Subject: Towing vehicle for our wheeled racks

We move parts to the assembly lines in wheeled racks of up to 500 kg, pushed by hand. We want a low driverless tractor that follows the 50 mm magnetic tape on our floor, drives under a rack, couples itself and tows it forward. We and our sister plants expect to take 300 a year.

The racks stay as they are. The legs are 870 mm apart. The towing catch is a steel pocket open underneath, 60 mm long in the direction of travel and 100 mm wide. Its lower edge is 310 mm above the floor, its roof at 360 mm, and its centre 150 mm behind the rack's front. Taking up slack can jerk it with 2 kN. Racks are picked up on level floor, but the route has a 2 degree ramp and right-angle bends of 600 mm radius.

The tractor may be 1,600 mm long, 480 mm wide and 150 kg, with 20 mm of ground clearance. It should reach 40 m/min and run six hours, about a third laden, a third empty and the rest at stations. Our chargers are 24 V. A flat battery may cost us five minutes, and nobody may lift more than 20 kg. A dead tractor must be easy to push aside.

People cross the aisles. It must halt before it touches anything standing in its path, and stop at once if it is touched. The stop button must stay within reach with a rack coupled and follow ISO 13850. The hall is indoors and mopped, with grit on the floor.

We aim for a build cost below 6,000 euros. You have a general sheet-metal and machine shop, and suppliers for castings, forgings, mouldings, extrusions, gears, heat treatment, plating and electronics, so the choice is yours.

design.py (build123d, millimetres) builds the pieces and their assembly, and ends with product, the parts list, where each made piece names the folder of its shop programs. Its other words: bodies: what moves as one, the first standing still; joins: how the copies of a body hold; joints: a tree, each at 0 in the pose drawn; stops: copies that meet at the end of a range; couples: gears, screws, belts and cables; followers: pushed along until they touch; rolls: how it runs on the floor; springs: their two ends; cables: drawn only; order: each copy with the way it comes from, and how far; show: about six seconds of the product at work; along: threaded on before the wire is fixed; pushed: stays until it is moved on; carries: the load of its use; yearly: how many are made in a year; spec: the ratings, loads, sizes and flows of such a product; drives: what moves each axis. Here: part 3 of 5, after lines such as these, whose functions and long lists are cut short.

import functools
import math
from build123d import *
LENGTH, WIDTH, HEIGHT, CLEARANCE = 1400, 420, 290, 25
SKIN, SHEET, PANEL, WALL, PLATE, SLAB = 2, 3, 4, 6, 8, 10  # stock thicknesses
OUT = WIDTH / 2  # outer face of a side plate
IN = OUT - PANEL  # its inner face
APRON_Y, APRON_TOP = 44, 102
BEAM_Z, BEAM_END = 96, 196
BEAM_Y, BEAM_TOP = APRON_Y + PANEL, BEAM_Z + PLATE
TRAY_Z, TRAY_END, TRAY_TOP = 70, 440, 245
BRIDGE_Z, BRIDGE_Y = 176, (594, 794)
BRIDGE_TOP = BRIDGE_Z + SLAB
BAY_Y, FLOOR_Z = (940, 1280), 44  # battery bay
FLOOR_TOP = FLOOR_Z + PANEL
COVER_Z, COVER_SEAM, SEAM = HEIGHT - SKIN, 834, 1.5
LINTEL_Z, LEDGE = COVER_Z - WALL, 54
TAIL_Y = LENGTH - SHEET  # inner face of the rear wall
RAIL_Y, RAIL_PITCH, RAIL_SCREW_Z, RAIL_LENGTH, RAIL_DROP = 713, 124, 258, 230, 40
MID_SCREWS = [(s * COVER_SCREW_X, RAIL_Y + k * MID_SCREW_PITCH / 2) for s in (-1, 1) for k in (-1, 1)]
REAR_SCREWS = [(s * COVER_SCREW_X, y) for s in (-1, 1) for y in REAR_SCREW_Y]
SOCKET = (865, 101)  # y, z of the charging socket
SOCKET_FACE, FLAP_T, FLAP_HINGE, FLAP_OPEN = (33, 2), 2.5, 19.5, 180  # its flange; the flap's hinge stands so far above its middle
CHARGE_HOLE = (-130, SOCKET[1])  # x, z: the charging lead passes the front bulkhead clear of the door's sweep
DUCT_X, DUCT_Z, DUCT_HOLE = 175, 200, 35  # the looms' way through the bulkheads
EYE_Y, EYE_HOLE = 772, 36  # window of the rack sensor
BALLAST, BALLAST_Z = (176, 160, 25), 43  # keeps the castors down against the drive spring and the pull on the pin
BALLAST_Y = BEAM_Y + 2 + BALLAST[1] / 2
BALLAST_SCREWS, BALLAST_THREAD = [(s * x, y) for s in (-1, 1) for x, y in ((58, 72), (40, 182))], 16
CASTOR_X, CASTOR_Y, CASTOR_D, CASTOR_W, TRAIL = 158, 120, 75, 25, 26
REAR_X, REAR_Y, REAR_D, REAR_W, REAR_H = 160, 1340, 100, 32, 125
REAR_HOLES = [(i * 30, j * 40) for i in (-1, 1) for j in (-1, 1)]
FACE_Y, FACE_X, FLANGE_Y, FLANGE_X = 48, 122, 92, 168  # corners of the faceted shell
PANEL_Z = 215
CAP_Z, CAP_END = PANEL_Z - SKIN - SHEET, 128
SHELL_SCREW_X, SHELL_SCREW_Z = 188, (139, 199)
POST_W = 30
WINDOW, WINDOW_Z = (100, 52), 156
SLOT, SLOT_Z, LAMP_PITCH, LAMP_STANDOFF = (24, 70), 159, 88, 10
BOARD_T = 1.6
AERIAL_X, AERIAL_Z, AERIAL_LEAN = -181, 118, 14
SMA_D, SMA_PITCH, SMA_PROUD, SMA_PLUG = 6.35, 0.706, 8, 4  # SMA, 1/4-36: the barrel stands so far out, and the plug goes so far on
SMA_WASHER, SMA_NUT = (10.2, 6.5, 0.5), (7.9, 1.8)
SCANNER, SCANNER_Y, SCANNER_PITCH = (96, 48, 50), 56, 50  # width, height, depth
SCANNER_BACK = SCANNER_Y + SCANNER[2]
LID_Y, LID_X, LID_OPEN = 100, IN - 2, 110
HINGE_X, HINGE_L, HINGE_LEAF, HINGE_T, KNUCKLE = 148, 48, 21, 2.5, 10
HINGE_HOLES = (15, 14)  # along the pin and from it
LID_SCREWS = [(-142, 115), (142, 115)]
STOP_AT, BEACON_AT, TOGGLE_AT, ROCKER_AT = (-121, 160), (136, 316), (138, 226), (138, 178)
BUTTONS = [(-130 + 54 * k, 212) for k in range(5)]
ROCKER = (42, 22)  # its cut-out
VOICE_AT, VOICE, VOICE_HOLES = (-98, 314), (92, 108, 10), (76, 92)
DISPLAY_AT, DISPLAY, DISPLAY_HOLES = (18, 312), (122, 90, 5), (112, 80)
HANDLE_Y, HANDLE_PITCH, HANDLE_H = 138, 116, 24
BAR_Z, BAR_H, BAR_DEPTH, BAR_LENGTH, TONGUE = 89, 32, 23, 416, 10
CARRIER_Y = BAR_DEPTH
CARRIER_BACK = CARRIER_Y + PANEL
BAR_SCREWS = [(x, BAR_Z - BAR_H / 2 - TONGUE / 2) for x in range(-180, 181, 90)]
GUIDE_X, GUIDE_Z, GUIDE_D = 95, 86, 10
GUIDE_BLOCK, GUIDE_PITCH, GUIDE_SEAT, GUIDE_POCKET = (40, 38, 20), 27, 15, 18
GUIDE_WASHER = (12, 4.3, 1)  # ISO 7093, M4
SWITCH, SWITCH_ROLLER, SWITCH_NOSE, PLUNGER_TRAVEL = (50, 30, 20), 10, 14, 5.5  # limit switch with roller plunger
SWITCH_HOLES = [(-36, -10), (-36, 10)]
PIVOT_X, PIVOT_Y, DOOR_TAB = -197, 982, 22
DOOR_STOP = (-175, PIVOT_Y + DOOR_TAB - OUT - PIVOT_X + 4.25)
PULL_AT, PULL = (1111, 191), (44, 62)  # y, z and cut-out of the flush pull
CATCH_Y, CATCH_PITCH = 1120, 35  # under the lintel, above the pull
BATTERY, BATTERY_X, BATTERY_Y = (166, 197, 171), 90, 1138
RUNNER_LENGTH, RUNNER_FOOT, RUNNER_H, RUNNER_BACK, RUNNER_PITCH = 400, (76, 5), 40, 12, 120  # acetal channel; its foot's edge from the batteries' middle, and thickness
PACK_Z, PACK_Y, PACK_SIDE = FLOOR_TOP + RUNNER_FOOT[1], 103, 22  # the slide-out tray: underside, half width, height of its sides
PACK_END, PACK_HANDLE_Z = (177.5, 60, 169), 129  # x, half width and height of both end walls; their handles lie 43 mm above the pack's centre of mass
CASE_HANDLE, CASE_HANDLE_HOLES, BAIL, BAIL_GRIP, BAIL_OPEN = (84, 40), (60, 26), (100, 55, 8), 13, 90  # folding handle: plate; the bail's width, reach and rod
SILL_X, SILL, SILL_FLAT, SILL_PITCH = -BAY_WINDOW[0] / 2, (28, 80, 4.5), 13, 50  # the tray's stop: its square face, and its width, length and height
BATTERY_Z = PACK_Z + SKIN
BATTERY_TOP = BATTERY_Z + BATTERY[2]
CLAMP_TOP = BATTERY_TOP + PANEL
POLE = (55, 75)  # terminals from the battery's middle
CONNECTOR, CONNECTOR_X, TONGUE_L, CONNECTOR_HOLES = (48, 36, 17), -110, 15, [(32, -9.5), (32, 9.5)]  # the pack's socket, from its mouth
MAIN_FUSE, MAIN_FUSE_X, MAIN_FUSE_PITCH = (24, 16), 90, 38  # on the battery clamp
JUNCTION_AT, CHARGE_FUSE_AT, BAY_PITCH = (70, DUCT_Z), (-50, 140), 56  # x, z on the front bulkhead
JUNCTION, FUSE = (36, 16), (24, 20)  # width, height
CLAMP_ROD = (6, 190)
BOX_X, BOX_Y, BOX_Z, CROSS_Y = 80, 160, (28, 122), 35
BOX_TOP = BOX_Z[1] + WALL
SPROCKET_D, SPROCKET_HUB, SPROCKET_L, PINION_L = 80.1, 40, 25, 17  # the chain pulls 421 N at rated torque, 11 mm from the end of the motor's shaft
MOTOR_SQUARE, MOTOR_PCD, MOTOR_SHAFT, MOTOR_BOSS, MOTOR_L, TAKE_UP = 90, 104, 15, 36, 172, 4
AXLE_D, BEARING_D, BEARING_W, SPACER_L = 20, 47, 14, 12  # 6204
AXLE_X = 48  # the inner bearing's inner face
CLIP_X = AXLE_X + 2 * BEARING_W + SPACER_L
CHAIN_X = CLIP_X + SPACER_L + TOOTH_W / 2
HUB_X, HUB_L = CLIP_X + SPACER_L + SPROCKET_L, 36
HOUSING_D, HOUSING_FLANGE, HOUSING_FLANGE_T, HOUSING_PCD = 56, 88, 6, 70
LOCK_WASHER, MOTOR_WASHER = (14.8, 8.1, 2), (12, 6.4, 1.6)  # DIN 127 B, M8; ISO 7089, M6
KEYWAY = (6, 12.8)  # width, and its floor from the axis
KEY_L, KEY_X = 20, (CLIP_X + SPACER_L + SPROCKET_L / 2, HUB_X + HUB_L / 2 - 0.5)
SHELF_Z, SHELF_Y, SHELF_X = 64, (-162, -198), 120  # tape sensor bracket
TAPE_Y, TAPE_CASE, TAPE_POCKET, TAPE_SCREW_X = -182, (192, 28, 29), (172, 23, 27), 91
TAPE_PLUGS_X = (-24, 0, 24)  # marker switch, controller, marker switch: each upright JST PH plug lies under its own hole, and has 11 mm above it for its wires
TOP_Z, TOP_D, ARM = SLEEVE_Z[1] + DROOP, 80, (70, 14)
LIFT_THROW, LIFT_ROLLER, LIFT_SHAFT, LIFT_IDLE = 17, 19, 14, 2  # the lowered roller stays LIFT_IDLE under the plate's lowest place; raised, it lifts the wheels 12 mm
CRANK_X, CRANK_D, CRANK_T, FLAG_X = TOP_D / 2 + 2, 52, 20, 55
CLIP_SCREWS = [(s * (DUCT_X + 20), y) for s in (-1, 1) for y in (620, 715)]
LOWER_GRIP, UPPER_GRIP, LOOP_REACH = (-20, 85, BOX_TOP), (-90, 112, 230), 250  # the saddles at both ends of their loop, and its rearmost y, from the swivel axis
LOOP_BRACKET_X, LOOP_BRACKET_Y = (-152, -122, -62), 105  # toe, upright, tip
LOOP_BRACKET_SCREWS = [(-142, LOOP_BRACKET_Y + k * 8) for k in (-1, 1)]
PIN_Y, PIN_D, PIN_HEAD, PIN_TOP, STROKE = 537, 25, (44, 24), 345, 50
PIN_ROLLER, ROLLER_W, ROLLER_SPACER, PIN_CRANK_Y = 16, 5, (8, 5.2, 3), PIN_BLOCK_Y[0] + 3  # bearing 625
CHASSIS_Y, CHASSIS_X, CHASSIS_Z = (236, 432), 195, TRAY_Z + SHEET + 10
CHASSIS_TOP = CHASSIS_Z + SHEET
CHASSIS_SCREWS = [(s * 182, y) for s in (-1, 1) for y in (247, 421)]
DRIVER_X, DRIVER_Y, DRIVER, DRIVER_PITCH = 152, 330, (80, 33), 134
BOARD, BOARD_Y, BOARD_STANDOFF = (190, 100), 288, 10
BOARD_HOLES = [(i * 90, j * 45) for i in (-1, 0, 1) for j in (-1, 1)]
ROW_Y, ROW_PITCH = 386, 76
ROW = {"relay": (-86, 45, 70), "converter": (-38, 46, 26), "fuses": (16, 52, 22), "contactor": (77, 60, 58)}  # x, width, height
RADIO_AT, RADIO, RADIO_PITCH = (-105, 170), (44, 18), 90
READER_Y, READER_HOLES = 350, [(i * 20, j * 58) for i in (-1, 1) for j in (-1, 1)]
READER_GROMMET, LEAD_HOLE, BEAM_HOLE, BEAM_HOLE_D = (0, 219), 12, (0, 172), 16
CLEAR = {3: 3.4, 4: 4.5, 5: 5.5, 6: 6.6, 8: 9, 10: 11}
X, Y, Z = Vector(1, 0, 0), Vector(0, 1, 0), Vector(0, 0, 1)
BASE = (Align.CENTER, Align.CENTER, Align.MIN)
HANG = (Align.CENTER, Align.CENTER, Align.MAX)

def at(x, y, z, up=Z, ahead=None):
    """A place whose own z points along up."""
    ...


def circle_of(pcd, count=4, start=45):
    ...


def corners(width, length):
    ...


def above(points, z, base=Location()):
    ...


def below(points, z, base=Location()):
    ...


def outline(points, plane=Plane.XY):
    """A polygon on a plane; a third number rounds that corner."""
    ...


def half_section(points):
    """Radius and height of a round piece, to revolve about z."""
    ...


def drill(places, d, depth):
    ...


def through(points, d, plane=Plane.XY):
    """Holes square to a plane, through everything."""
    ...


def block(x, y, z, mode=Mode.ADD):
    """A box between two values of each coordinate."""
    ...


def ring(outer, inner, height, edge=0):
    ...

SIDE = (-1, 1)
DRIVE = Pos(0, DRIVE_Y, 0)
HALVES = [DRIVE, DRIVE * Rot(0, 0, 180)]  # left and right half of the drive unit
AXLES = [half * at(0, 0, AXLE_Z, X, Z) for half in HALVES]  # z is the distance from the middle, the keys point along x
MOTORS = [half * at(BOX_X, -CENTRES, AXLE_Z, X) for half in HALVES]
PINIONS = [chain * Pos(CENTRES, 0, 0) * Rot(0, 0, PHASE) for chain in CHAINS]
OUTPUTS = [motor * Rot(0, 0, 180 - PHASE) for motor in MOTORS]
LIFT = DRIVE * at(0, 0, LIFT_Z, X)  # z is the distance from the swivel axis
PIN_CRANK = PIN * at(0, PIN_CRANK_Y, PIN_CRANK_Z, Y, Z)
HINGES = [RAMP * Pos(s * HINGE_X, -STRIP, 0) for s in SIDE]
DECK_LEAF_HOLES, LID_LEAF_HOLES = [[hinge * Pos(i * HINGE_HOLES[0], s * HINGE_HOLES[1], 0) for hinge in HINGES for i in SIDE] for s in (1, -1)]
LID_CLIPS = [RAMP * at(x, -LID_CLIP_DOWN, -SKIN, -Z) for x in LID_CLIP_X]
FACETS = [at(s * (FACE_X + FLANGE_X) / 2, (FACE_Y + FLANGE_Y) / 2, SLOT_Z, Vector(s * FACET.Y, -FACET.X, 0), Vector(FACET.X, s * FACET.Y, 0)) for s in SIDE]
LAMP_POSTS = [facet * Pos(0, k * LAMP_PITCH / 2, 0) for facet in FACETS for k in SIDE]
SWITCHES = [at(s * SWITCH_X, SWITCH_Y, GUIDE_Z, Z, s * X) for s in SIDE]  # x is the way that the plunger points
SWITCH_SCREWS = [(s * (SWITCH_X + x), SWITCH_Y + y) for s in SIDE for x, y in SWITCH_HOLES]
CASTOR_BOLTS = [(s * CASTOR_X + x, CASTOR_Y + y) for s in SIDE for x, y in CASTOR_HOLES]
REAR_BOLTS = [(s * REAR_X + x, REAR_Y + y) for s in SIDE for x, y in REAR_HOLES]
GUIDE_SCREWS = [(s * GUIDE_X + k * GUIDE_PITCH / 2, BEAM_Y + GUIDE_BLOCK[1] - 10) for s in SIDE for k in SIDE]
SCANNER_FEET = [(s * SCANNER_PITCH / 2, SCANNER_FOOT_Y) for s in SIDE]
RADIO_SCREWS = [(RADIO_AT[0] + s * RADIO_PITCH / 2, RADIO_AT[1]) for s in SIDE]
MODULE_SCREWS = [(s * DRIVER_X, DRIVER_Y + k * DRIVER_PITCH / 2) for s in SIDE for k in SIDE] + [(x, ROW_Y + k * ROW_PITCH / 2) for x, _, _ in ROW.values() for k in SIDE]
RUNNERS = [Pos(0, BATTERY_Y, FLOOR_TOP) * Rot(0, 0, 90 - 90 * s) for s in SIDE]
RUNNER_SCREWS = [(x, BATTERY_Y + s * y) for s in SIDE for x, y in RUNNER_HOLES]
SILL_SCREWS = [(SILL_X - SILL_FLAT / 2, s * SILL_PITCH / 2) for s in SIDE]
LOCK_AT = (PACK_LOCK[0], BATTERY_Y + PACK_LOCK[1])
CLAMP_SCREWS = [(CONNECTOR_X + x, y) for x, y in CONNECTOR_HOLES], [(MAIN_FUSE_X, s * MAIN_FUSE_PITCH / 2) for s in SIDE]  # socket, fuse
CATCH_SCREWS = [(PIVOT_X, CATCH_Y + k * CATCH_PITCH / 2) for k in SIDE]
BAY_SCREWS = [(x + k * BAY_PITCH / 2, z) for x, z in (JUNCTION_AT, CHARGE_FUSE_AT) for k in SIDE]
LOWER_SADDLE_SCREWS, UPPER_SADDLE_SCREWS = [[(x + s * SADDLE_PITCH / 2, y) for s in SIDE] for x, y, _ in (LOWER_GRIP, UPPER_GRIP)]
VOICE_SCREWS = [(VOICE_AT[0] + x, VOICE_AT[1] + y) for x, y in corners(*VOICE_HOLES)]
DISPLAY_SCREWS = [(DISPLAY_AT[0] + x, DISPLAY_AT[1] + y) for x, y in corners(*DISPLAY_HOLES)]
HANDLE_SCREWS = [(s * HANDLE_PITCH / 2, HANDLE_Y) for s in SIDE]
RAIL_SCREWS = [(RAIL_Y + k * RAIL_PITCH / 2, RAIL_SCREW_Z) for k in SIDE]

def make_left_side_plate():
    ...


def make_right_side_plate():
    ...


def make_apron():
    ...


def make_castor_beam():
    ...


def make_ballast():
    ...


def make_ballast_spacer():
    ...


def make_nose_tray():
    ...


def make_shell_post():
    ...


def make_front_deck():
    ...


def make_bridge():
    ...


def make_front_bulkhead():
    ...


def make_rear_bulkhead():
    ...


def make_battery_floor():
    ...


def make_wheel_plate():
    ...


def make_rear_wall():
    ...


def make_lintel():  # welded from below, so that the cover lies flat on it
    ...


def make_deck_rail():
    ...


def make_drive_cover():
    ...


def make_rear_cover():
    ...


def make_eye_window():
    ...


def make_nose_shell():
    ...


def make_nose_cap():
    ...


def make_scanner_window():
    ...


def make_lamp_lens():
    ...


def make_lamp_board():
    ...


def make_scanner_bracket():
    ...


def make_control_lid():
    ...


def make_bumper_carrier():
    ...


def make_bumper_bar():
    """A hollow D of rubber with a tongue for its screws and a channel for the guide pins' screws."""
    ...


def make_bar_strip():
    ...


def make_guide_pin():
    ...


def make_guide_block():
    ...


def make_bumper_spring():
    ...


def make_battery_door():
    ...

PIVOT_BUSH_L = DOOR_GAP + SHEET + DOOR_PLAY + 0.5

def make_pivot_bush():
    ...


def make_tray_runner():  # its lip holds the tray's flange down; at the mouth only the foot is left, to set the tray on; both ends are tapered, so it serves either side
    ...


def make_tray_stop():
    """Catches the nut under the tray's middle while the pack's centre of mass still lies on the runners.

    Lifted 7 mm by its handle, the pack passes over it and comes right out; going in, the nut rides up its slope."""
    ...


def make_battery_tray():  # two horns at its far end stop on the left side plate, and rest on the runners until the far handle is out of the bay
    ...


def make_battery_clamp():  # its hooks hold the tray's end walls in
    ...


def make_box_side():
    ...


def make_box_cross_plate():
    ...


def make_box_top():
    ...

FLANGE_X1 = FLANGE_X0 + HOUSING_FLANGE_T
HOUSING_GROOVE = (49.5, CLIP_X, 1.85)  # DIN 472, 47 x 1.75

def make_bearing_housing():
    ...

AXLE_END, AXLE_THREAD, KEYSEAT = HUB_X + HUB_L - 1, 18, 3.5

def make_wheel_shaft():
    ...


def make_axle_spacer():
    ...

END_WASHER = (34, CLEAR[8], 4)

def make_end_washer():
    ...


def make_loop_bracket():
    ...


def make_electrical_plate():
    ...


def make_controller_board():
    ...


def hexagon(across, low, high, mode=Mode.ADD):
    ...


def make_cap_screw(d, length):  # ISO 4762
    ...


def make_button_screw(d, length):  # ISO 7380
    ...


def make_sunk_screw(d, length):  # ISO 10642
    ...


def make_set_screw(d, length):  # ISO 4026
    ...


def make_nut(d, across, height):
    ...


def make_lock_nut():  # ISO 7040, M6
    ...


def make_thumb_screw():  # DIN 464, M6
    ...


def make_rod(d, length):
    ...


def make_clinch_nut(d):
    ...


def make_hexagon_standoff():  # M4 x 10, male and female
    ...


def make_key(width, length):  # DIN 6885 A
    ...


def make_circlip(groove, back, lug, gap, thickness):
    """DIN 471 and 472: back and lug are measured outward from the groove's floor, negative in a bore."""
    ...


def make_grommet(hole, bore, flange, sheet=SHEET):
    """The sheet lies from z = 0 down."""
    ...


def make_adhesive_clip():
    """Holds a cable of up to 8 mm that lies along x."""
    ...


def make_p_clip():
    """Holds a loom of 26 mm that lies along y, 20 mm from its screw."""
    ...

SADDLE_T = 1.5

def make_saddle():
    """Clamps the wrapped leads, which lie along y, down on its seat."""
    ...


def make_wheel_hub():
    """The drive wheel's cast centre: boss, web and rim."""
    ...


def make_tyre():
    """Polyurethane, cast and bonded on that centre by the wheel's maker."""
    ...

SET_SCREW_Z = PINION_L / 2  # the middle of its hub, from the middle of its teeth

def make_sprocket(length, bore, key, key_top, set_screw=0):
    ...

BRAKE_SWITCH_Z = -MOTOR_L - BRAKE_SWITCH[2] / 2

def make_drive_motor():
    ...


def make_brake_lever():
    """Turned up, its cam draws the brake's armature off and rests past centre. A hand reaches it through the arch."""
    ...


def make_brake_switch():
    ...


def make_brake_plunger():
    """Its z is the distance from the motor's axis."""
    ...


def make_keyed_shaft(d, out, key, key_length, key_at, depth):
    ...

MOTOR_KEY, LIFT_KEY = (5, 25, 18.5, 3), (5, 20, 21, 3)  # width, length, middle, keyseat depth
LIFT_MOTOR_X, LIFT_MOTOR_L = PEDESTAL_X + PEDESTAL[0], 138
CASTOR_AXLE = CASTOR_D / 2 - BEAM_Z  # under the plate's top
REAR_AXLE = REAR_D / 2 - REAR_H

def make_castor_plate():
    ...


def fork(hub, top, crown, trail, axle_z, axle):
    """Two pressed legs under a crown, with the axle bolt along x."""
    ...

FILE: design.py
def make_castor_fork():
    with BuildPart() as swivel:
        add(fork(CASTOR_W + 7, -11.5, 24, TRAIL, CASTOR_AXLE, 8))
        with Locations((0, 0, -11.5)):
            Cone(24, 23, 4.9, align=BASE)
        drill([Pos(0, 0, 0)], 10.2, 20)
    return swivel.part


def make_rear_bracket():
    with BuildPart() as bracket:
        with BuildSketch():
            RectangleRounded(85, 100, 8)
        extrude(amount=-2.5)
        add(fork(REAR_W + 8, -1, 30, 0, REAR_AXLE, 10))
        through(REAR_HOLES, 9)
    return bracket.part


def make_castor_wheel(d, width, hub, axle):
    half = [(axle / 2 + 0.1, hub / 2 - 0.2), (axle + 1, hub / 2 - 0.2), (axle + 1, 0.2 * width), (0.33 * d, 0.2 * width), (0.35 * d, width / 2), (d / 2, width / 2, 0.16 * width)]
    with BuildPart() as wheel:
        revolve(half_section(half + [(p[0], -p[1], *p[2:]) for p in half[::-1]]), Axis.Z)
    return wheel.part


# ================================================================ bought fittings
def hinge_leaf(side):
    """The pin lies along x, half a knuckle above the seat; side is the leaf's way along y."""
    r, middle = KNUCKLE / 2, HINGE_L / 6
    spans = [(-HINGE_L / 2, -middle - 0.1), (middle + 0.1, HINGE_L / 2)] if side > 0 else [(-middle, middle)]
    with BuildPart() as leaf:
        block((-HINGE_L / 2, HINGE_L / 2), (side * (r + 0.3), side * HINGE_LEAF), (0, HINGE_T))
        fillet(leaf.edges().filter_by(Axis.Z).sort_by(lambda e: side * e.center().Y)[-2:], 3)
        for span in spans:
            block(span, (side * 1, side * (r + 0.3)), (0, HINGE_T))
            with Locations(at(span[0], 0, r, X)):
                Cylinder(r, span[1] - span[0], align=BASE)
        with Locations(at(0, 0, r, X)):
            Cylinder(2.5 + 0.02 * (side < 0), HINGE_L, mode=Mode.ADD if side > 0 else Mode.SUBTRACT)
        if side < 0:
            with Locations(Pos(0, 0, r) * Rot(LID_OPEN, 0, 0) * Pos(0, r + 1.5, -r)):
                Box(2 * middle - 2, r + 2, r, align=BASE)  # the stop comes down on the deck
        else:
            block((-middle, middle), (0, KNUCKLE + 2), (0, HINGE_T), Mode.SUBTRACT)
        through([(i * HINGE_HOLES[0], side * HINGE_HOLES[1]) for i in SIDE], CLEAR[4])
    return leaf.part


def make_handle():
    foot, knee = HANDLE_PITCH / 2, HANDLE_PITCH / 2 - 14
    with BuildPart() as handle:
        extrude(outline([(-foot - 7, 0), (-foot + 6, 0), (-knee + 3, HANDLE_H - 5, 5), (knee - 3, HANDLE_H - 5, 5), (foot - 6, 0), (foot + 7, 0), (foot + 4, 8, 6), (knee, HANDLE_H, 8), (-knee, HANDLE_H, 8), (-foot - 4, 8, 6)], Plane.XZ), 5.5, both=True)
        drill([at(s * foot, 0, 0, -Z) for s in SIDE], 4, 7)
    return handle.part


BAIL_Z, BAIL_KNUCKLE = BAIL_GRIP / 2, 30  # its axis from the wall; half the knuckle's length


def make_case_handle():
    """The plate and knuckle of a folding handle; y is up."""
    with BuildPart() as plate:
        with BuildSketch():
            RectangleRounded(*CASE_HANDLE, 4)
        extrude(amount=SKIN)
        with Locations(at(0, 0, BAIL_Z, X)):
            Cylinder(BAIL[2] / 2 + 1.7, 2 * BAIL_KNUCKLE)
            Cylinder(BAIL[2] / 2 + 0.2, 2 * BAIL_KNUCKLE, mode=Mode.SUBTRACT)
        through(corners(*CASE_HANDLE_HOLES), CLEAR[5])
    return plate.part


def make_bail():
    """Its grip hangs against the wall; swung out, it bears on the plate with two heels."""
    width, reach, rod = BAIL
    with BuildPart() as bail:
        with BuildLine(Plane.XY.offset(BAIL_Z)) as path:
            FilletPolyline((0, 0), (width / 2, 0), (width / 2, -reach), (0, -reach), radius=10)
        with BuildSketch(Plane.YZ):
            with Locations((0, BAIL_Z)):
                Circle(rod / 2)
        sweep(path=path.line)
        block((BAIL_KNUCKLE + 0.5, BAIL_KNUCKLE + 8), (0, BAIL_Z - SKIN), (BAIL_Z, 2 * BAIL_Z))
        mirror(about=Plane.YZ)
        with Locations(at(0, -reach, BAIL_Z, X)):
            Cylinder(BAIL_GRIP / 2, width - 24)
    return bail.part


def snap_body(size, depth, sheet):
    """What passes through a cut-out, with a barb on two sides behind the sheet."""
    half = size[0] / 2 - 0.1
    side = [(half, 0), (half, -sheet), (half + 0.6, -sheet), (half, -sheet - 4), (half, -depth)]
    extrude(outline(side + [(-x, z) for x, z in side[::-1]], Plane.XZ), size[1] / 2 - 0.1, both=True)


def make_flush_pull():
    with BuildPart() as pull:
        with BuildSketch():
            RectangleRounded(PULL[0] + 8, PULL[1] + 8, 3)
        extrude(amount=1.5)
        snap_body(PULL, 16, SHEET)
        block((1.5 - PULL[0] / 2, PULL[0] / 2 - 1.5), (1.5 - PULL[1] / 2, PULL[1] / 2 - 1.5), (-14.5, 0), Mode.SUBTRACT)
        block((1.5 - PULL[0] / 2, PULL[0] / 2 - 12), (1.5 - PULL[1] / 2, PULL[1] / 2 - 1.5), (0, 1.5), Mode.SUBTRACT)  # leaves a lip for the fingers
    return pull.part


def make_magnetic_catch():
    pole = SHEET - OUT - PIVOT_X
    with BuildPart() as catch:
        block((pole + 0.8, pole + 15), (-23, 23), (0, 3))
        block((pole + 0.8, pole + 15), (-12, 12), (0, 13))
        block((pole, pole + 1), (-10, 10), (3, 12))
        through([(0, k * CATCH_PITCH / 2) for k in SIDE], CLEAR[3])
    return catch.part


# ================================================================ bought electrics
def make_turned(section):
    with BuildPart() as part:
        revolve(half_section(section), Axis.Z)
    return part.part


def make_operator(collar, height, well):
    """The bezel and threaded barrel of a 22 mm control."""
    return make_turned([(0, -16), (11, -16), (11, 0), (collar / 2, 0), (collar / 2, height, 1.5), (well / 2, height), (well / 2, 2), (0, 2)])


def make_contact_block(width):
    """Clamp ring and contacts, behind a panel at z = 0."""
    with BuildPart() as contacts:
        Cylinder(14.5, 15, align=HANG)
        block((-width / 2, width / 2), (-19, 19), (-45, -15))
        drill([Pos(0, 0, 0)], 22, 15)
    return contacts.part


def make_stop_collar():
    return make_turned([(0, -16), (11, -16), (11, 0), (34, 0), (34, 1.5), (17, 1.5), (17, 13, 2), (8, 13), (8, 2), (0, 2)])


def make_stop_head():
    return make_turned([(0, 7), (7.95, 7), (7.95, 18), (20, 18), (22, 36, 3), (0, 38)])


def make_beacon():
    """A clear dome with a shoulder under its crown, on a ribbed foot."""
    ribs = [point for z in (2, 5, 8) for point in ((29, z), (28.2, z + 0.75), (29, z + 1.5))]
    return make_turned([(0, -14), (11, -14), (11, 0), (29, 0), *ribs, (29, 11), (27, 12), (26, 24, 2), (22, 25), (21, 30, 3), (0, 31)])


def make_toggle():
    with BuildPart() as toggle:
        block((-6.5, 6.5), (-6, 6), (-SKIN - 14, -SKIN))
        revolve(half_section([(0, -SKIN), (3, -SKIN), (3, 5), (1.3, 5), (2.4, 14, 1.5), (0, 15)]), Axis.Z)
    return toggle.part


def make_rocker():
    with BuildPart() as rocker:
        with BuildSketch():
            RectangleRounded(ROCKER[0] + 6, ROCKER[1] + 6, 3)
        extrude(amount=2.5)
        extrude(outline([(-18, 2), (18, 2), (18, 8), (0, 4.5), (-18, 3.5)], Plane.XZ), 9, both=True)
        snap_body(ROCKER, 26, SKIN)
    return rocker.part


def panel_unit(size, holes):
    with BuildPart() as unit:
        with BuildSketch():
            RectangleRounded(*size[:2], 4)
        extrude(amount=size[2])
        chamfer(unit.edges().group_by(Axis.Z)[-1], 1)
        drill([at(x, y, 0, -Z) for x, y in corners(*holes)], 3, 4.5)
    return unit.part


GLASS = (76, 44)


def make_display():
    with BuildPart() as display:
        add(panel_unit(DISPLAY, DISPLAY_HOLES))
        Box(DISPLAY_HOLES[0] - 12, DISPLAY_HOLES[1] - 12, 24, align=HANG)
        with Locations((0, 4, DISPLAY[2])):
            Box(*GLASS, 2, align=HANG, mode=Mode.SUBTRACT)
    return display.part


def make_display_glass():
    with BuildPart() as glass:
        Box(*GLASS, 1.2, align=BASE)
    return glass.part


def make_voice_unit():
    with BuildPart() as voice:
        add(panel_unit(VOICE, VOICE_HOLES))
        Cylinder(32, 26, align=HANG)
        with Locations((0, 0, VOICE[2])):
            with GridLocations(0, 7, 1, 11):
                Box(64, 2, 1.5, align=HANG, mode=Mode.SUBTRACT)  # grille
    return voice.part


def make_aerial_jack():
    with BuildPart() as jack:
        hexagon(8, -SKIN - 3, -SKIN)
        revolve(half_section([(0, -14), (2.2, -14), (2.2, -SKIN - 3), (SMA_D / 2, -SKIN - 3), (SMA_D / 2, SMA_PROUD), (0, SMA_PROUD)]), Axis.Z)
    return jack.part


def make_aerial():
    """Its plug seats on the end of the jack's barrel, clear of the panel nut."""
    mouth = SMA_PROUD - SMA_PLUG
    with BuildPart() as aerial:
        revolve(half_section([(SMA_D / 2, mouth), (5, mouth), (5, 27, 2), (0, 27), (0, SMA_PROUD), (SMA_D / 2, SMA_PROUD)]), Axis.Z)
        with Locations(at(0, -4, 21, Y)):
            add(make_turned([(0, 0), (4.8, 0), (4.8, 24), (4.2, 28), (3.6, 98, 2.5), (0, 98)]))
    return aerial.part


def make_scanner():
    with BuildPart() as scanner:
        Box(*SCANNER, align=BASE)
        fillet(scanner.edges().filter_by(Axis.Y).group_by(Axis.Z)[-1], 12)
        Cylinder(6, 10, align=HANG)  # M12 plug
        drill([at(s * SCANNER_PITCH / 2, 0, 0, -Z) for s in SIDE], 4, 8)
    return scanner.part


def make_barrel_sensor(d, length):
    """A threaded barrel whose sensing face is at z = 0."""
    return make_turned([(0, -length - 6), (0.35 * d, -length - 6), (0.35 * d, -length), (d / 2, -length), (d / 2, -0.4), (d / 2 - 0.4, 0), (0, 0)])


PLUNGER_D, PLUNGER_L = 8, 24


def make_limit_switch():
    """Its roller stands at the origin, and is pushed toward -x."""
    length, width, height = SWITCH
    with BuildPart() as body:
        block((-SWITCH_NOSE - length, -SWITCH_NOSE), (-width / 2, width / 2), (-height / 2, height / 2))
        fillet(body.edges().filter_by(Axis.Z), 2)
        with Locations(at(-SWITCH_NOSE, 0, 0, X)):
            Cylinder(7, 3, align=BASE)
        drill([at(0, 0, 0, X)], PLUNGER_D + 0.1, PLUNGER_L)
        drill([at(2 - PLUNGER_L, 0, 0, X)], PLUNGER_D + 2.2, PLUNGER_TRAVEL + 2)
        through(SWITCH_HOLES, CLEAR[4])
    return body.part


def make_switch_plunger():
    with BuildPart() as plunger:
        Cylinder(SWITCH_ROLLER / 2, 4)
        with Locations(at(-PLUNGER_L, 0, 0, X)):
            Cylinder(PLUNGER_D / 2, PLUNGER_L + 1, align=BASE)
            Cylinder(PLUNGER_D / 2 + 1, 2, align=BASE)
    return plunger.part


def make_module(width, height, pitch, screw=4):
    """A cased unit with a screw at each end of its foot along y, and plug-in terminals on top."""
    with BuildPart() as module:
        Box(width, pitch + 11, 3, align=BASE)
        Box(width, pitch - 12, height, align=BASE)
        with Locations(*[(0, s * (pitch / 2 - 12), height) for s in SIDE]):
            Box(width - 6, 9, 8, align=BASE)
        through([(0, s * pitch / 2) for s in SIDE], CLEAR[screw])
    return module.part


READER = (68, 100, 40)


def make_tag_reader():
    with BuildPart() as reader:
        with BuildSketch():
            RectangleRounded(READER[0], READER[1] + 32, 5)
        extrude(amount=-3)
        with BuildSketch():
            RectangleRounded(*READER[:2], 5)
        extrude(amount=-READER[2])
        with BuildSketch(Plane.XY.offset(-27)):  # the lid's seam
            RectangleRounded(*READER[:2], 5)
            RectangleRounded(READER[0] - 1, READER[1] - 1, 4.5, mode=Mode.SUBTRACT)
        extrude(amount=-0.6, mode=Mode.SUBTRACT)
        screws = below(corners(READER[0] - 12, READER[1] - 12), -READER[2])  # the lid's, sunk in its corners
        drill(screws, 7, 2.5)
        with Locations(*screws):
            with Locations((0, 0, -2.5)):
                Cone(3, 2.4, 2.2, align=BASE)
            for size in ((3.4, 0.8), (0.8, 3.4)):
                Box(*size, 1.8, align=HANG, mode=Mode.SUBTRACT)
        gland = at(0, -READER[1] / 2, -15, -Y)
        with Locations(gland):
            Cylinder(6, 15, align=BASE)
            with Locations((0, 0, 15)):
                Cone(7.5, 5, 5, align=BASE)
        with BuildSketch(Plane(gland), Plane(gland).offset(10)):  # its body and its cap nut
            RegularPolygon(8, 6, major_radius=False)
        extrude(amount=5)
        through(READER_HOLES, CLEAR[4])
    return reader.part


def make_battery():
    with BuildPart() as battery:
        Box(*BATTERY, align=BASE)
        fillet(battery.edges().filter_by(Axis.Z), 5)
        fillet(battery.edges().group_by(Axis.Z)[-1], 3.5)
        with Locations(*[(s * POLE[0], -POLE[1], BATTERY[2]) for s in SIDE]):
            Cylinder(8, 3, align=BASE)
        drill([Pos(s * POLE[0], -POLE[1], BATTERY[2] + 3) for s in SIDE], 6, 12)
    return battery.part


def make_cable_lug():
    with BuildPart() as lug:
        Cylinder(6.5, 1.5, align=BASE)
        block((-4, 4), (-14, 0), (0, 1.5))
        with Locations(at(0, -12, 4, -Y)):
            Cylinder(4, 12, align=BASE)
        through([(0, 0)], 6.4)
    return lug.part


def make_terminal_boot():
    """Grips the battery's post, and covers lug and screw."""
    with BuildPart() as boot:
        with BuildSketch(Plane.XY.offset(-3)):
            Circle(10)
            Rectangle(12.4, 24, align=(Align.CENTER, Align.MAX))
        extrude(amount=13.5)
        with BuildSketch(Plane.XY.offset(-3)):
            Circle(7.8)
            Rectangle(8.4, 24, align=(Align.CENTER, Align.MAX))
        extrude(amount=11.5, mode=Mode.SUBTRACT)
    return boot.part


def make_pack_socket():
    """Its mouth is at x = 0, and looks toward the door."""
    length, width, height = CONNECTOR
    with BuildPart() as socket:
        block((0, length), (-width / 2, width / 2), (0, height))
        block((0, TONGUE_L), (2 - width / 2, width / 2 - 2), (2, height - 2), Mode.SUBTRACT)
        through(CONNECTOR_HOLES, CLEAR[3])
    return socket.part


def make_pack_plug():
    length, width, height = CONNECTOR
    with BuildPart() as plug:
        block((TONGUE_L - length, 0), (-width / 2, width / 2), (0.5, height))
        block((0, TONGUE_L - 0.5), (2.05 - width / 2, width / 2 - 2.05), (2.05, height - 2.05))
    return plug.part


FLAP_Z, FLAP_NECK = (SOCKET_FACE[1] + FLAP_T) / 2, 4  # the hinge's axis from the wall; half the width between its lugs


def make_charging_socket():
    """Its y is up."""
    rim, face = SOCKET_FACE[0] / 2, SOCKET_FACE[1]
    with BuildPart() as socket:
        revolve(half_section([(0, -30), (9, -30), (9, -16), (12, -16), (12, 0), (rim, 0), (rim, face, 1), (10, face), (10, -8), (0, -8)]), Axis.Z)
        for s in SIDE:
            block((s * FLAP_NECK, s * 2 * FLAP_NECK), (rim - 4, FLAP_HINGE), (0, face - 0.2))
            with Locations(at(s * FLAP_NECK, FLAP_HINGE, FLAP_Z, s * X)):
                Cylinder(FLAP_Z - 0.1, FLAP_NECK, align=BASE)
        with Locations(at(0, FLAP_HINGE, FLAP_Z, X)):
            Cylinder(1, 2 * FLAP_NECK)
    return socket.part


def make_socket_flap():
    """A spring in its hinge shuts it over the contacts."""
    rim, face = SOCKET_FACE[0] / 2, SOCKET_FACE[1]
    with BuildPart() as flap:
        revolve(half_section([(0, face), (rim, face), (rim, face + FLAP_T, 1), (0, face + FLAP_T)]), Axis.Z)
        block((0.1 - FLAP_NECK, FLAP_NECK - 0.1), (rim - 3, FLAP_HINGE), (face, face + FLAP_T))
        with Locations(at(0, FLAP_HINGE, FLAP_Z, X)):
            Cylinder(FLAP_Z - 0.1, 2 * FLAP_NECK - 0.2)
            Cylinder(1.05, 2 * FLAP_NECK, mode=Mode.SUBTRACT)
    return flap.part


# ================================================================ assembly
def copies(piece, places):
    return [place * piece for place in places]


def keyed(axis, radius, along):
    """The place of a key whose keyseat's floor lies at that radius along the axis's own x."""
    return axis * at(radius, 0, along, X, Z)


TAPE = DRIVE * Pos(0, TAPE_Y, 0)
AERIAL = at(AERIAL_X, FLANGE_Y, AERIAL_Z, -Y)

DOOR_PIVOTS = [Pos(PIVOT_X, PIVOT_Y, FLOOR_TOP), at(PIVOT_X, PIVOT_Y, LINTEL_Z, -Z)]
LIFT_STUD = LIFT * at(0, -LIFT_THROW, CRANK_X, -Z)
LIFT_MOTOR = LIFT * at(0, 0, LIFT_MOTOR_X, -Z, -X)
LIFT_OUTPUT = LIFT * at(0, 0, LIFT_MOTOR_X, -Z)
PIN_STUD = PIN_CRANK * Pos(STROKE / 2, 0, SLAB)
ROLLER_SEAT = PIN_STUD * Pos(0, 0, ROLLER_SPACER[2])
WASHER_SEATS = [axle * Pos(0, 0, HUB_X + HUB_L) for axle in AXLES] + [DRIVE * Pos(0, 0, TOP_Z + PLATE)]  # both wheels and the top plate
GUIDE_ENDS = [at(s * GUIDE_X, CARRIER_Y, GUIDE_Z, -Y) for s in SIDE]
PACK = Pos(0, BATTERY_Y, 0)
POLES = [PACK * Pos(x, -POLE[1], BATTERY_TOP + 3) * Rot(0, 0, turn)  # minus, both ends of the link, plus; each lug points where its cable goes
         for x, turn in ((-BATTERY_X - POLE[0], 120), (POLE[0] - BATTERY_X, 90), (BATTERY_X - POLE[0], -90), (BATTERY_X + POLE[0], 180))]
PACK_SOCKET, PACK_FUSE = PACK * Pos(CONNECTOR_X, 0, CLAMP_TOP), PACK * Pos(MAIN_FUSE_X, 0, CLAMP_TOP)
PACK_HANDLES = [PACK * at(s * PACK_END[0], 0, PACK_Z + PACK_HANDLE_Z, s * X, s * Y) for s in SIDE]
CHARGER = at(-OUT, *SOCKET, -X, -Y)
BRAKE_PLUNGERS = [motor * at(0, 0, BRAKE_SWITCH_Z, X) for motor in MOTORS]
CATCH = at(PIVOT_X, CATCH_Y, LINTEL_Z, -Z)
BAY_UNITS = [at(x, BAY_Y[0], z, Y, Z) for x, z in (JUNCTION_AT, CHARGE_FUSE_AT)]
BUTTON_COLOURS = ("Green", "Red", "Yellow", "Blue", "White")

if __name__ == "__main__":
    assembly = Compound(children=[
        # welded body
        Pos(IN, 0, 0) * make_left_side_plate(),  # Left side plate-1
        Pos(-OUT, 0, 0) * make_right_side_plate(),  # Right side plate-1
        Pos(0, APRON_Y, 0) * make_apron(),  # Apron-1
        Pos(0, 0, BEAM_Z) * make_castor_beam(),  # Castor beam-1
        make_nose_tray(),  # Nose tray-1
        *copies(make_clinch_nut(4), below(CHASSIS_SCREWS, TRAY_Z) + above(READER_HOLES, TRAY_Z + SHEET, Pos(0, READER_Y, 0))),  # Tray nut
        *copies(make_shell_post(), [Pos(s * (IN - POST_W / 2), FLANGE_Y + SKIN + WALL / 2, 0) * Rot(0, 0, 90 - 90 * s) * Pos(0, -WALL / 2, 0) for s in SIDE]),  # Shell post
        make_front_deck(),  # Front deck-1
        Pos(0, 0, BRIDGE_Z) * make_bridge(),  # Bridge-1
        Pos(0, BAY_Y[0] - SHEET, 0) * make_front_bulkhead(),  # Front bulkhead-1
        *copies(make_clinch_nut(4), [at(x, BAY_Y[0] - SHEET, z, -Y) for x, z in BAY_SCREWS]),  # Bulkhead nut
        Pos(0, BAY_Y[1], 0) * make_rear_bulkhead(),  # Rear bulkhead-1
        Pos(0, 0, FLOOR_Z) * make_battery_floor(),  # Battery floor-1
        Pos(0, 0, REAR_H) * make_wheel_plate(),  # Wheel plate-1
        Pos(0, TAIL_Y, 0) * make_rear_wall(),  # Rear wall-1
        *copies(make_lintel(), [Pos(-IN, 0, LINTEL_Z), at(IN, 0, COVER_Z, -Z, -X)]),  # Lintel
        Pos(0, BALLAST_Y, BALLAST_Z) * make_ballast(),  # Ballast-1
        *copies(make_ballast_spacer(), above(BALLAST_SCREWS, BALLAST_Z + BALLAST[2])),  # Ballast spacer
        *copies(make_cap_screw(8, 50), above(BALLAST_SCREWS, BEAM_TOP)),  # Ballast screw
        # deck
        *copies(make_deck_rail(), [Pos(s * IN, RAIL_Y, COVER_Z) * Rot(0, 0, 90 - 90 * s) for s in SIDE]),  # Deck rail
        *copies(make_clinch_nut(5), below(MID_SCREWS, COVER_Z - SHEET)),  # Cover nut
        *copies(make_clinch_nut(5), [at(s * (IN - SHEET), y, z, -s * X) for s in SIDE for y, z in RAIL_SCREWS]),  # Rail nut
        *copies(make_sunk_screw(5, 10), [at(s * OUT, y, z, s * X) for s in SIDE for y, z in RAIL_SCREWS]),  # Rail screw
        Pos(0, 0, COVER_Z) * make_drive_cover(),  # Drive cover-1
        Pos(0, EYE_Y, COVER_Z - SKIN) * make_eye_window(),  # Eye window-1
        Pos(0, 0, COVER_Z) * make_rear_cover(),  # Rear cover-1
        *copies(make_button_screw(5, 8), above(MID_SCREWS + REAR_SCREWS, HEIGHT)),  # Cover screw
        # castors and rear wheels
        *copies(make_castor_plate(), [Pos(s * CASTOR_X, CASTOR_Y, BEAM_Z) for s in SIDE]),  # Castor plate
        *copies(make_castor_fork(), [Pos(s * CASTOR_X, CASTOR_Y, BEAM_Z) for s in SIDE]),  # Castor fork
        *copies(make_castor_wheel(CASTOR_D, CASTOR_W, CASTOR_W + 7, 8), [at(s * CASTOR_X, CASTOR_Y + TRAIL, CASTOR_D / 2, X) for s in SIDE]),  # Castor wheel
        *copies(make_rear_bracket(), [Pos(s * REAR_X, REAR_Y, REAR_H) for s in SIDE]),  # Rear wheel bracket
        *copies(make_castor_wheel(REAR_D, REAR_W, REAR_W + 8, 10), [at(s * REAR_X, REAR_Y, REAR_D / 2, X) for s in SIDE]),  # Rear wheel
        *copies(make_cap_screw(8, 10), below(CASTOR_BOLTS, BEAM_Z - 2.5) + below(REAR_BOLTS, REAR_H - 2.5)),  # Castor bolt
        # bumper
        Pos(0, CARRIER_Y, 0) * make_bumper_carrier(),  # Bumper carrier-1
        Pos(0, CARRIER_Y, BAR_Z) * make_bumper_bar(),  # Bumper bar-1
        at(0, CARRIER_Y - PANEL, BAR_SCREWS[0][1], -Y) * make_bar_strip(),  # Bar strip-1
        *copies(make_button_screw(4, 10), [at(x, CARRIER_Y - PANEL - SKIN, z, -Y) for x, z in BAR_SCREWS]),  # Bar screw
        *copies(make_guide_pin(), [at(s * GUIDE_X, CARRIER_Y, GUIDE_Z, Y) for s in SIDE]),  # Guide pin
        *copies(ring(*GUIDE_WASHER), GUIDE_ENDS),  # Guide washer
        *copies(make_button_screw(4, 10), [end * Pos(0, 0, GUIDE_WASHER[2]) for end in GUIDE_ENDS]),  # Guide pin screw
        *copies(make_bumper_spring(), [at(s * GUIDE_X, CARRIER_BACK, GUIDE_Z, Y) for s in SIDE]),  # Bumper spring
        *copies(make_guide_block(), [Pos(s * GUIDE_X, BEAM_Y, GUIDE_Z) for s in SIDE]),  # Guide block
        *copies(make_cap_screw(5, 25), below(GUIDE_SCREWS, BEAM_Z - GUIDE_BLOCK[2])),  # Guide block screw
        *copies(make_limit_switch(), SWITCHES),  # Bumper switch
        *copies(make_switch_plunger(), SWITCHES),  # Bumper switch plunger
        *copies(make_cap_screw(4, 25), below(SWITCH_SCREWS, BEAM_Z - SWITCH[2])),  # Switch screw
        # nose
        make_nose_shell(),  # Nose shell-1
        Pos(0, 0, CAP_Z) * make_nose_cap(),  # Nose cap-1
        *copies(make_clinch_nut(4), below(LID_SCREWS, CAP_Z)),  # Cap nut
        *copies(make_button_screw(5, 8), [at(s * SHELL_SCREW_X, FLANGE_Y, z, -Y) for s in SIDE for z in SHELL_SCREW_Z]),  # Shell screw
        at(0, FACE_Y + SKIN, WINDOW_Z, Y) * make_scanner_window(),  # Scanner window-1
        *copies(make_lamp_lens(), [facet * Pos(0, 0, -2 * SKIN) for facet in FACETS]),  # Lamp lens
        *copies(ring(4.2, 3, LAMP_STANDOFF), [post * Rot(180, 0, 0) for post in LAMP_POSTS]),  # Lamp standoff
        *copies(make_lamp_board(), [facet * Pos(0, 0, -LAMP_STANDOFF - BOARD_T) for facet in FACETS]),  # Lamp board
        *copies(make_button_screw(3, 6), [post * at(0, 0, -LAMP_STANDOFF - BOARD_T, -Z) for post in LAMP_POSTS]),  # Lamp screw
        AERIAL * make_aerial_jack(),  # Aerial jack-1
        AERIAL * ring(*SMA_WASHER),  # Aerial washer-1
        AERIAL * Pos(0, 0, SMA_WASHER[2]) * make_nut(SMA_D, *SMA_NUT),  # Aerial nut-1
        AERIAL * Rot(0, 0, AERIAL_LEAN) * make_aerial(),  # Aerial-1
        Pos(0, SCANNER_BACK, BEAM_TOP) * make_scanner_bracket(),  # Scanner bracket-1
        at(0, SCANNER_BACK, WINDOW_Z, -Y) * make_scanner(),  # Obstacle sensor-1
        *copies(make_button_screw(4, 10), [at(s * SCANNER_PITCH / 2, SCANNER_BACK + SHEET, WINDOW_Z, Y) for s in SIDE]),  # Scanner screw
        *copies(make_button_screw(5, 10), above(SCANNER_FEET, BEAM_TOP + SHEET)),  # Scanner bracket screw
        # control lid
        make_control_lid(),  # Control lid-1
        *copies(hinge_leaf(1), HINGES),  # Hinge deck leaf
        *copies(hinge_leaf(-1), HINGES),  # Hinge lid leaf
        *copies(make_button_screw(4, 8), [hole * Pos(0, 0, HINGE_T) for hole in DECK_LEAF_HOLES]),  # Deck leaf screw
        *copies(make_button_screw(4, 8), [hole * Pos(0, 0, HINGE_T) for hole in LID_LEAF_HOLES]),  # Lid leaf screw
        *copies(make_clinch_nut(4), [hole * at(0, 0, -SKIN, -Z) for hole in LID_LEAF_HOLES]),  # Lid nut
        *copies(make_button_screw(4, 8), above(LID_SCREWS, PANEL_Z)),  # Lid screw
        Pos(0, HANDLE_Y, PANEL_Z) * make_handle(),  # Handle-1
        *copies(make_button_screw(4, 8), below(HANDLE_SCREWS, PANEL_Z - SKIN)),  # Handle screw
        Pos(*STOP_AT, PANEL_Z) * make_stop_collar(),  # Stop button collar-1
        Pos(*STOP_AT, PANEL_Z) * make_stop_head(),  # Stop button head-1
        Pos(*STOP_AT, PANEL_Z - SKIN) * make_contact_block(22),  # Stop button contacts-1
        *copies(make_operator(30, 7, 22), above(BUTTONS, PANEL_Z)),  # Button bezel
        *copies(make_contact_block(30), above(BUTTONS, PANEL_Z - SKIN)),  # Button contacts
        Pos(*BUTTONS[0], PANEL_Z) * (button := make_turned([(0, 2), (11, 2), (11, 10, 1.5), (0, 10)])),  # Green button-1
        Pos(*BUTTONS[1], PANEL_Z) * button,  # Red button-1
        Pos(*BUTTONS[2], PANEL_Z) * button,  # Yellow button-1
        Pos(*BUTTONS[3], PANEL_Z) * button,  # Blue button-1
        Pos(*BUTTONS[4], PANEL_Z) * button,  # White button-1
        Pos(*BEACON_AT, PANEL_Z) * make_beacon(),  # Beacon-1
        Pos(*BEACON_AT, PANEL_Z - SKIN - 5) * make_nut(22, 27, 5),  # Beacon nut-1
        Pos(*TOGGLE_AT, PANEL_Z) * make_toggle(),  # Lift toggle-1
        Pos(*TOGGLE_AT, PANEL_Z) * make_nut(6, 9, 2),  # Toggle nut-1
        Pos(*ROCKER_AT, PANEL_Z) * make_rocker(),  # Main switch-1
        Pos(*DISPLAY_AT, PANEL_Z) * make_display(),  # Display-1
        Pos(DISPLAY_AT[0], DISPLAY_AT[1] + 4, PANEL_Z + DISPLAY[2] - 2) * make_display_glass(),  # Display glass-1
        Pos(*VOICE_AT, PANEL_Z) * make_voice_unit(),  # Voice unit-1
        *copies(make_button_screw(3, 6), below(VOICE_SCREWS + DISPLAY_SCREWS, PANEL_Z - SKIN)),  # Panel unit screw
        *copies(make_adhesive_clip(), LID_CLIPS),  # Lid clip
        # electrics
        *copies(make_hexagon_standoff(), above(CHASSIS_SCREWS, TRAY_Z + SHEET)),  # Plate standoff
        Pos(0, 0, CHASSIS_Z) * make_electrical_plate(),  # Electrical plate-1
        *copies(make_clinch_nut(4), below(MODULE_SCREWS, CHASSIS_Z)),  # Module nut
        *copies(make_button_screw(4, 8), above(CHASSIS_SCREWS, CHASSIS_TOP)),  # Plate screw
        *copies(ring(4.2, 3, BOARD_STANDOFF), above(BOARD_HOLES, CHASSIS_Z, Pos(0, BOARD_Y, 0))),  # Board standoff
        Pos(0, BOARD_Y, CHASSIS_Z + BOARD_STANDOFF) * make_controller_board(),  # Controller board-1
        *copies(make_button_screw(3, 6), above(BOARD_HOLES, CHASSIS_Z + BOARD_STANDOFF + BOARD_T, Pos(0, BOARD_Y, 0))),  # Board screw
        *copies(make_module(*DRIVER, DRIVER_PITCH), [Pos(s * DRIVER_X, DRIVER_Y, CHASSIS_TOP) for s in SIDE]),  # Motor driver
        Pos(ROW["relay"][0], ROW_Y, CHASSIS_TOP) * make_module(*ROW["relay"][1:], ROW_PITCH),  # Safety relay-1
        Pos(ROW["converter"][0], ROW_Y, CHASSIS_TOP) * make_module(*ROW["converter"][1:], ROW_PITCH),  # Converter-1
        Pos(ROW["fuses"][0], ROW_Y, CHASSIS_TOP) * make_module(*ROW["fuses"][1:], ROW_PITCH),  # Fuse block-1
        Pos(ROW["contactor"][0], ROW_Y, CHASSIS_TOP) * make_module(*ROW["contactor"][1:], ROW_PITCH),  # Contactor-1
        *copies(make_button_screw(4, 8), above(MODULE_SCREWS, CHASSIS_TOP + 3)),  # Module screw
        Pos(*RADIO_AT, BEAM_TOP) * Rot(0, 0, 90) * make_module(*RADIO, RADIO_PITCH),  # Radio modem-1
        *copies(make_button_screw(4, 10), above(RADIO_SCREWS, BEAM_TOP + 3)),  # Radio screw
        Pos(0, READER_Y, TRAY_Z) * make_tag_reader(),  # Tag reader-1
        *copies(make_button_screw(4, 8), below(READER_HOLES, TRAY_Z - 3, Pos(0, READER_Y, 0))),  # Reader screw
        *copies(make_grommet(DUCT_HOLE, 28, 42), [at(x, y, DUCT_Z, Y) for x, y in ((-DUCT_X, TRAY_END), (DUCT_X, TRAY_END), (DUCT_X, BAY_Y[0]))]),  # Duct grommet
        *copies(make_grommet(LEAD_HOLE, 8, 16), [Pos(*READER_GROMMET, TRAY_Z + SHEET), *[TAPE * Pos(x, 0, SHELF_Z + SHEET) for x in TAPE_PLUGS_X], at(CHARGE_HOLE[0], BAY_Y[0], CHARGE_HOLE[1], Y)]),  # Lead grommet
        Pos(*BEAM_HOLE, BEAM_TOP) * make_grommet(BEAM_HOLE_D, 12, 21, PLATE),  # Beam grommet-1
        *copies(make_p_clip(), [Pos(x, y, BRIDGE_TOP) * Rot(0, 0, 180 * (x < 0)) for x, y in CLIP_SCREWS]),  # Loom clip
        *copies(make_button_screw(5, 8), above(CLIP_SCREWS, BRIDGE_TOP + 2.4)),  # Clip screw
        DRIVE * Pos(0, LOOP_BRACKET_Y, BRIDGE_TOP) * make_loop_bracket(),  # Loop bracket-1
        *copies(make_button_screw(5, 12), above(LOOP_BRACKET_SCREWS, BRIDGE_TOP + PANEL, DRIVE)),  # Loop bracket screw
        *copies(make_saddle(), [DRIVE * Pos(*grip) for grip in (LOWER_GRIP, UPPER_GRIP)]),  # Loop saddle
        *copies(make_button_screw(4, 8), above(LOWER_SADDLE_SCREWS, BOX_TOP + SADDLE_T, DRIVE) + above(UPPER_SADDLE_SCREWS, UPPER_GRIP[2] + SADDLE_T, DRIVE)),  # Saddle screw
        # battery bay
        *copies(make_tray_runner(), RUNNERS),  # Tray runner
        *copies(make_cap_screw(5, 45), above(RUNNER_SCREWS, FLOOR_TOP + RUNNER_H)),  # Runner screw
        PACK * Pos(0, 0, FLOOR_TOP) * make_tray_stop(),  # Tray stop-1
        *copies(make_sunk_screw(4, 10), above(SILL_SCREWS, FLOOR_TOP + SILL[2], PACK)),  # Tray stop screw
        PACK * Pos(0, 0, PACK_Z) * make_battery_tray(),  # Battery tray-1
        *copies(make_case_handle(), PACK_HANDLES),  # Tray handle
        *copies(make_bail(), PACK_HANDLES),  # Tray handle bail
        *copies(make_clinch_nut(5), [place for handle in PACK_HANDLES for place in below(corners(*CASE_HANDLE_HOLES), -SKIN, handle)]),  # Tray handle nut
        *copies(make_button_screw(5, 6), [place for handle in PACK_HANDLES for place in above(corners(*CASE_HANDLE_HOLES), SKIN, handle)]),  # Tray handle screw
        Pos(*LOCK_AT, BATTERY_Z) * make_thumb_screw(),  # Tray lock-1
        *copies(make_battery(), [PACK * Pos(s * BATTERY_X, 0, BATTERY_Z) for s in SIDE]),  # Battery
        PACK * at(0, 0, PACK_Z, -Z) * make_clinch_nut(6),  # Rod nut-1
        PACK * Pos(0, 0, FLOOR_TOP + 1 + CLAMP_ROD[1]) * make_rod(*CLAMP_ROD),  # Clamp rod-1
        PACK * Pos(0, 0, BATTERY_Z) * make_nut(6, 10, 5.2),  # Rod jam nut-1
        PACK * Pos(0, 0, BATTERY_TOP) * make_battery_clamp(),  # Battery clamp-1
        PACK * Pos(0, 0, CLAMP_TOP) * make_lock_nut(),  # Clamp nut-1
        *copies(make_cable_lug(), POLES),  # Cable lug
        *copies(make_button_screw(6, 10), [pole * Pos(0, 0, 1.5) for pole in POLES]),  # Terminal screw
        *copies(make_terminal_boot(), POLES),  # Terminal boot
        PACK_FUSE * make_module(*MAIN_FUSE, MAIN_FUSE_PITCH, 3),  # Main fuse-1
        *copies(make_button_screw(3, 6), above(CLAMP_SCREWS[1], CLAMP_TOP + 3, PACK)),  # Main fuse screw
        PACK_SOCKET * make_pack_socket(),  # Battery socket-1
        *copies(make_cap_screw(3, 20), above(CLAMP_SCREWS[0], CLAMP_TOP + CONNECTOR[2], PACK)),  # Battery socket screw
        PACK_SOCKET * make_pack_plug(),  # Battery plug-1
        BAY_UNITS[0] * make_module(*JUNCTION, BAY_PITCH),  # Junction block-1
        BAY_UNITS[1] * make_module(*FUSE, BAY_PITCH),  # Charge fuse-1
        *copies(make_button_screw(4, 8), [at(x, BAY_Y[0] + 3, z, Y) for x, z in BAY_SCREWS]),  # Bay screw
        CHARGER * make_charging_socket(),  # Charging socket-1
        CHARGER * make_socket_flap(),  # Socket flap-1
        at(-IN, *SOCKET, X) * make_nut(24, 30, 4),  # Socket nut-1
        Pos(-OUT, 0, 0) * make_battery_door(),  # Battery door-1
        at(-OUT, *PULL_AT, -X) * make_flush_pull(),  # Flush pull-1
        *copies(make_pivot_bush(), DOOR_PIVOTS),  # Pivot bush
        *copies(make_button_screw(5, 12), [pivot * Pos(0, 0, PIVOT_BUSH_L) for pivot in DOOR_PIVOTS]),  # Pivot screw
        Pos(*DOOR_STOP, FLOOR_TOP) * make_cap_screw(5, 6),  # Door stop-1
        CATCH * make_magnetic_catch(),  # Magnetic catch-1
        *copies(make_button_screw(3, 8), below(CATCH_SCREWS, LINTEL_Z - 3)),  # Catch screw
        # drive box
        *copies(make_box_side(), [half * Pos(BOX_X, 0, 0) for half in HALVES]),  # Box side
        *copies(make_box_cross_plate(), [half * Pos(0, CROSS_Y, 0) for half in HALVES]),  # Box cross plate
        DRIVE * Pos(0, 0, BOX_Z[1]) * make_box_top(),  # Box top-1
        *copies(make_bearing_housing(), AXLES),  # Bearing housing
        *copies(make_sunk_screw(6, 16), [axle * Pos(x, y, FLANGE_X1) for axle in AXLES for x, y in circle_of(HOUSING_PCD)]),  # Housing screw
        *copies(ring(BEARING_D, 28.6, BEARING_W), [axle * Pos(0, 0, x) for axle in AXLES for x in (AXLE_X, CLIP_X - BEARING_W)]),  # Wheel bearing outer ring
        *copies(ring(28.6, AXLE_D, BEARING_W), [axle * Pos(0, 0, x) for axle in AXLES for x in (AXLE_X, CLIP_X - BEARING_W)]),  # Wheel bearing inner ring
        *copies(make_circlip(HOUSING_GROOVE[0], -4, -6.4, 7.3, 1.75), [axle * Pos(0, 0, CLIP_X) for axle in AXLES]),  # Housing circlip
        *copies(make_wheel_shaft(), AXLES),  # Wheel shaft
        *copies(make_axle_spacer(), [axle * Pos(0, 0, x) for axle in AXLES for x in (AXLE_X + BEARING_W, CLIP_X)]),  # Axle spacer
        *copies(make_key(6, KEY_L), [keyed(axle, AXLE_D / 2 - KEYSEAT, x) for axle in AXLES for x in KEY_X]),  # Wheel key
        *copies(make_sprocket(SPROCKET_L, AXLE_D, *KEYWAY), [axle * Pos(0, 0, CHAIN_X) for axle in AXLES]),  # Wheel sprocket
        *copies(make_wheel_hub(), AXLES),  # Wheel hub
        *copies(make_tyre(), AXLES),  # Tyre
        *copies(make_end_washer(), WASHER_SEATS),  # End washer
        *copies(ring(*LOCK_WASHER), [seat * Pos(0, 0, END_WASHER[2]) for seat in WASHER_SEATS]),  # Lock washer
        *copies(make_cap_screw(8, 20), [seat * Pos(0, 0, END_WASHER[2] + LOCK_WASHER[2]) for seat in WASHER_SEATS]),  # End screw
        *copies(make_drive_motor(), MOTORS),  # Drive motor
        *copies(make_brake_lever(), MOTORS),  # Brake lever
        *copies(make_brake_switch(), MOTORS),  # Brake switch
        *copies(make_brake_plunger(), BRAKE_PLUNGERS),  # Brake switch plunger
        *copies(make_keyed_shaft(MOTOR_SHAFT, 34, *MOTOR_KEY), OUTPUTS),  # Drive motor shaft
        *copies(make_key(*MOTOR_KEY[:2]), [keyed(shaft, MOTOR_SHAFT / 2 - MOTOR_KEY[3], MOTOR_KEY[2]) for shaft in OUTPUTS]),  # Motor key
        *copies(make_sprocket(PINION_L, MOTOR_SHAFT, 5, 9.8, 5), PINIONS),  # Motor sprocket
        *copies(make_set_screw(5, 8), [pinion * at(MOTOR_SHAFT / 2 + 2 + 8, 0, SET_SCREW_Z, X) for pinion in PINIONS]),  # Sprocket set screw
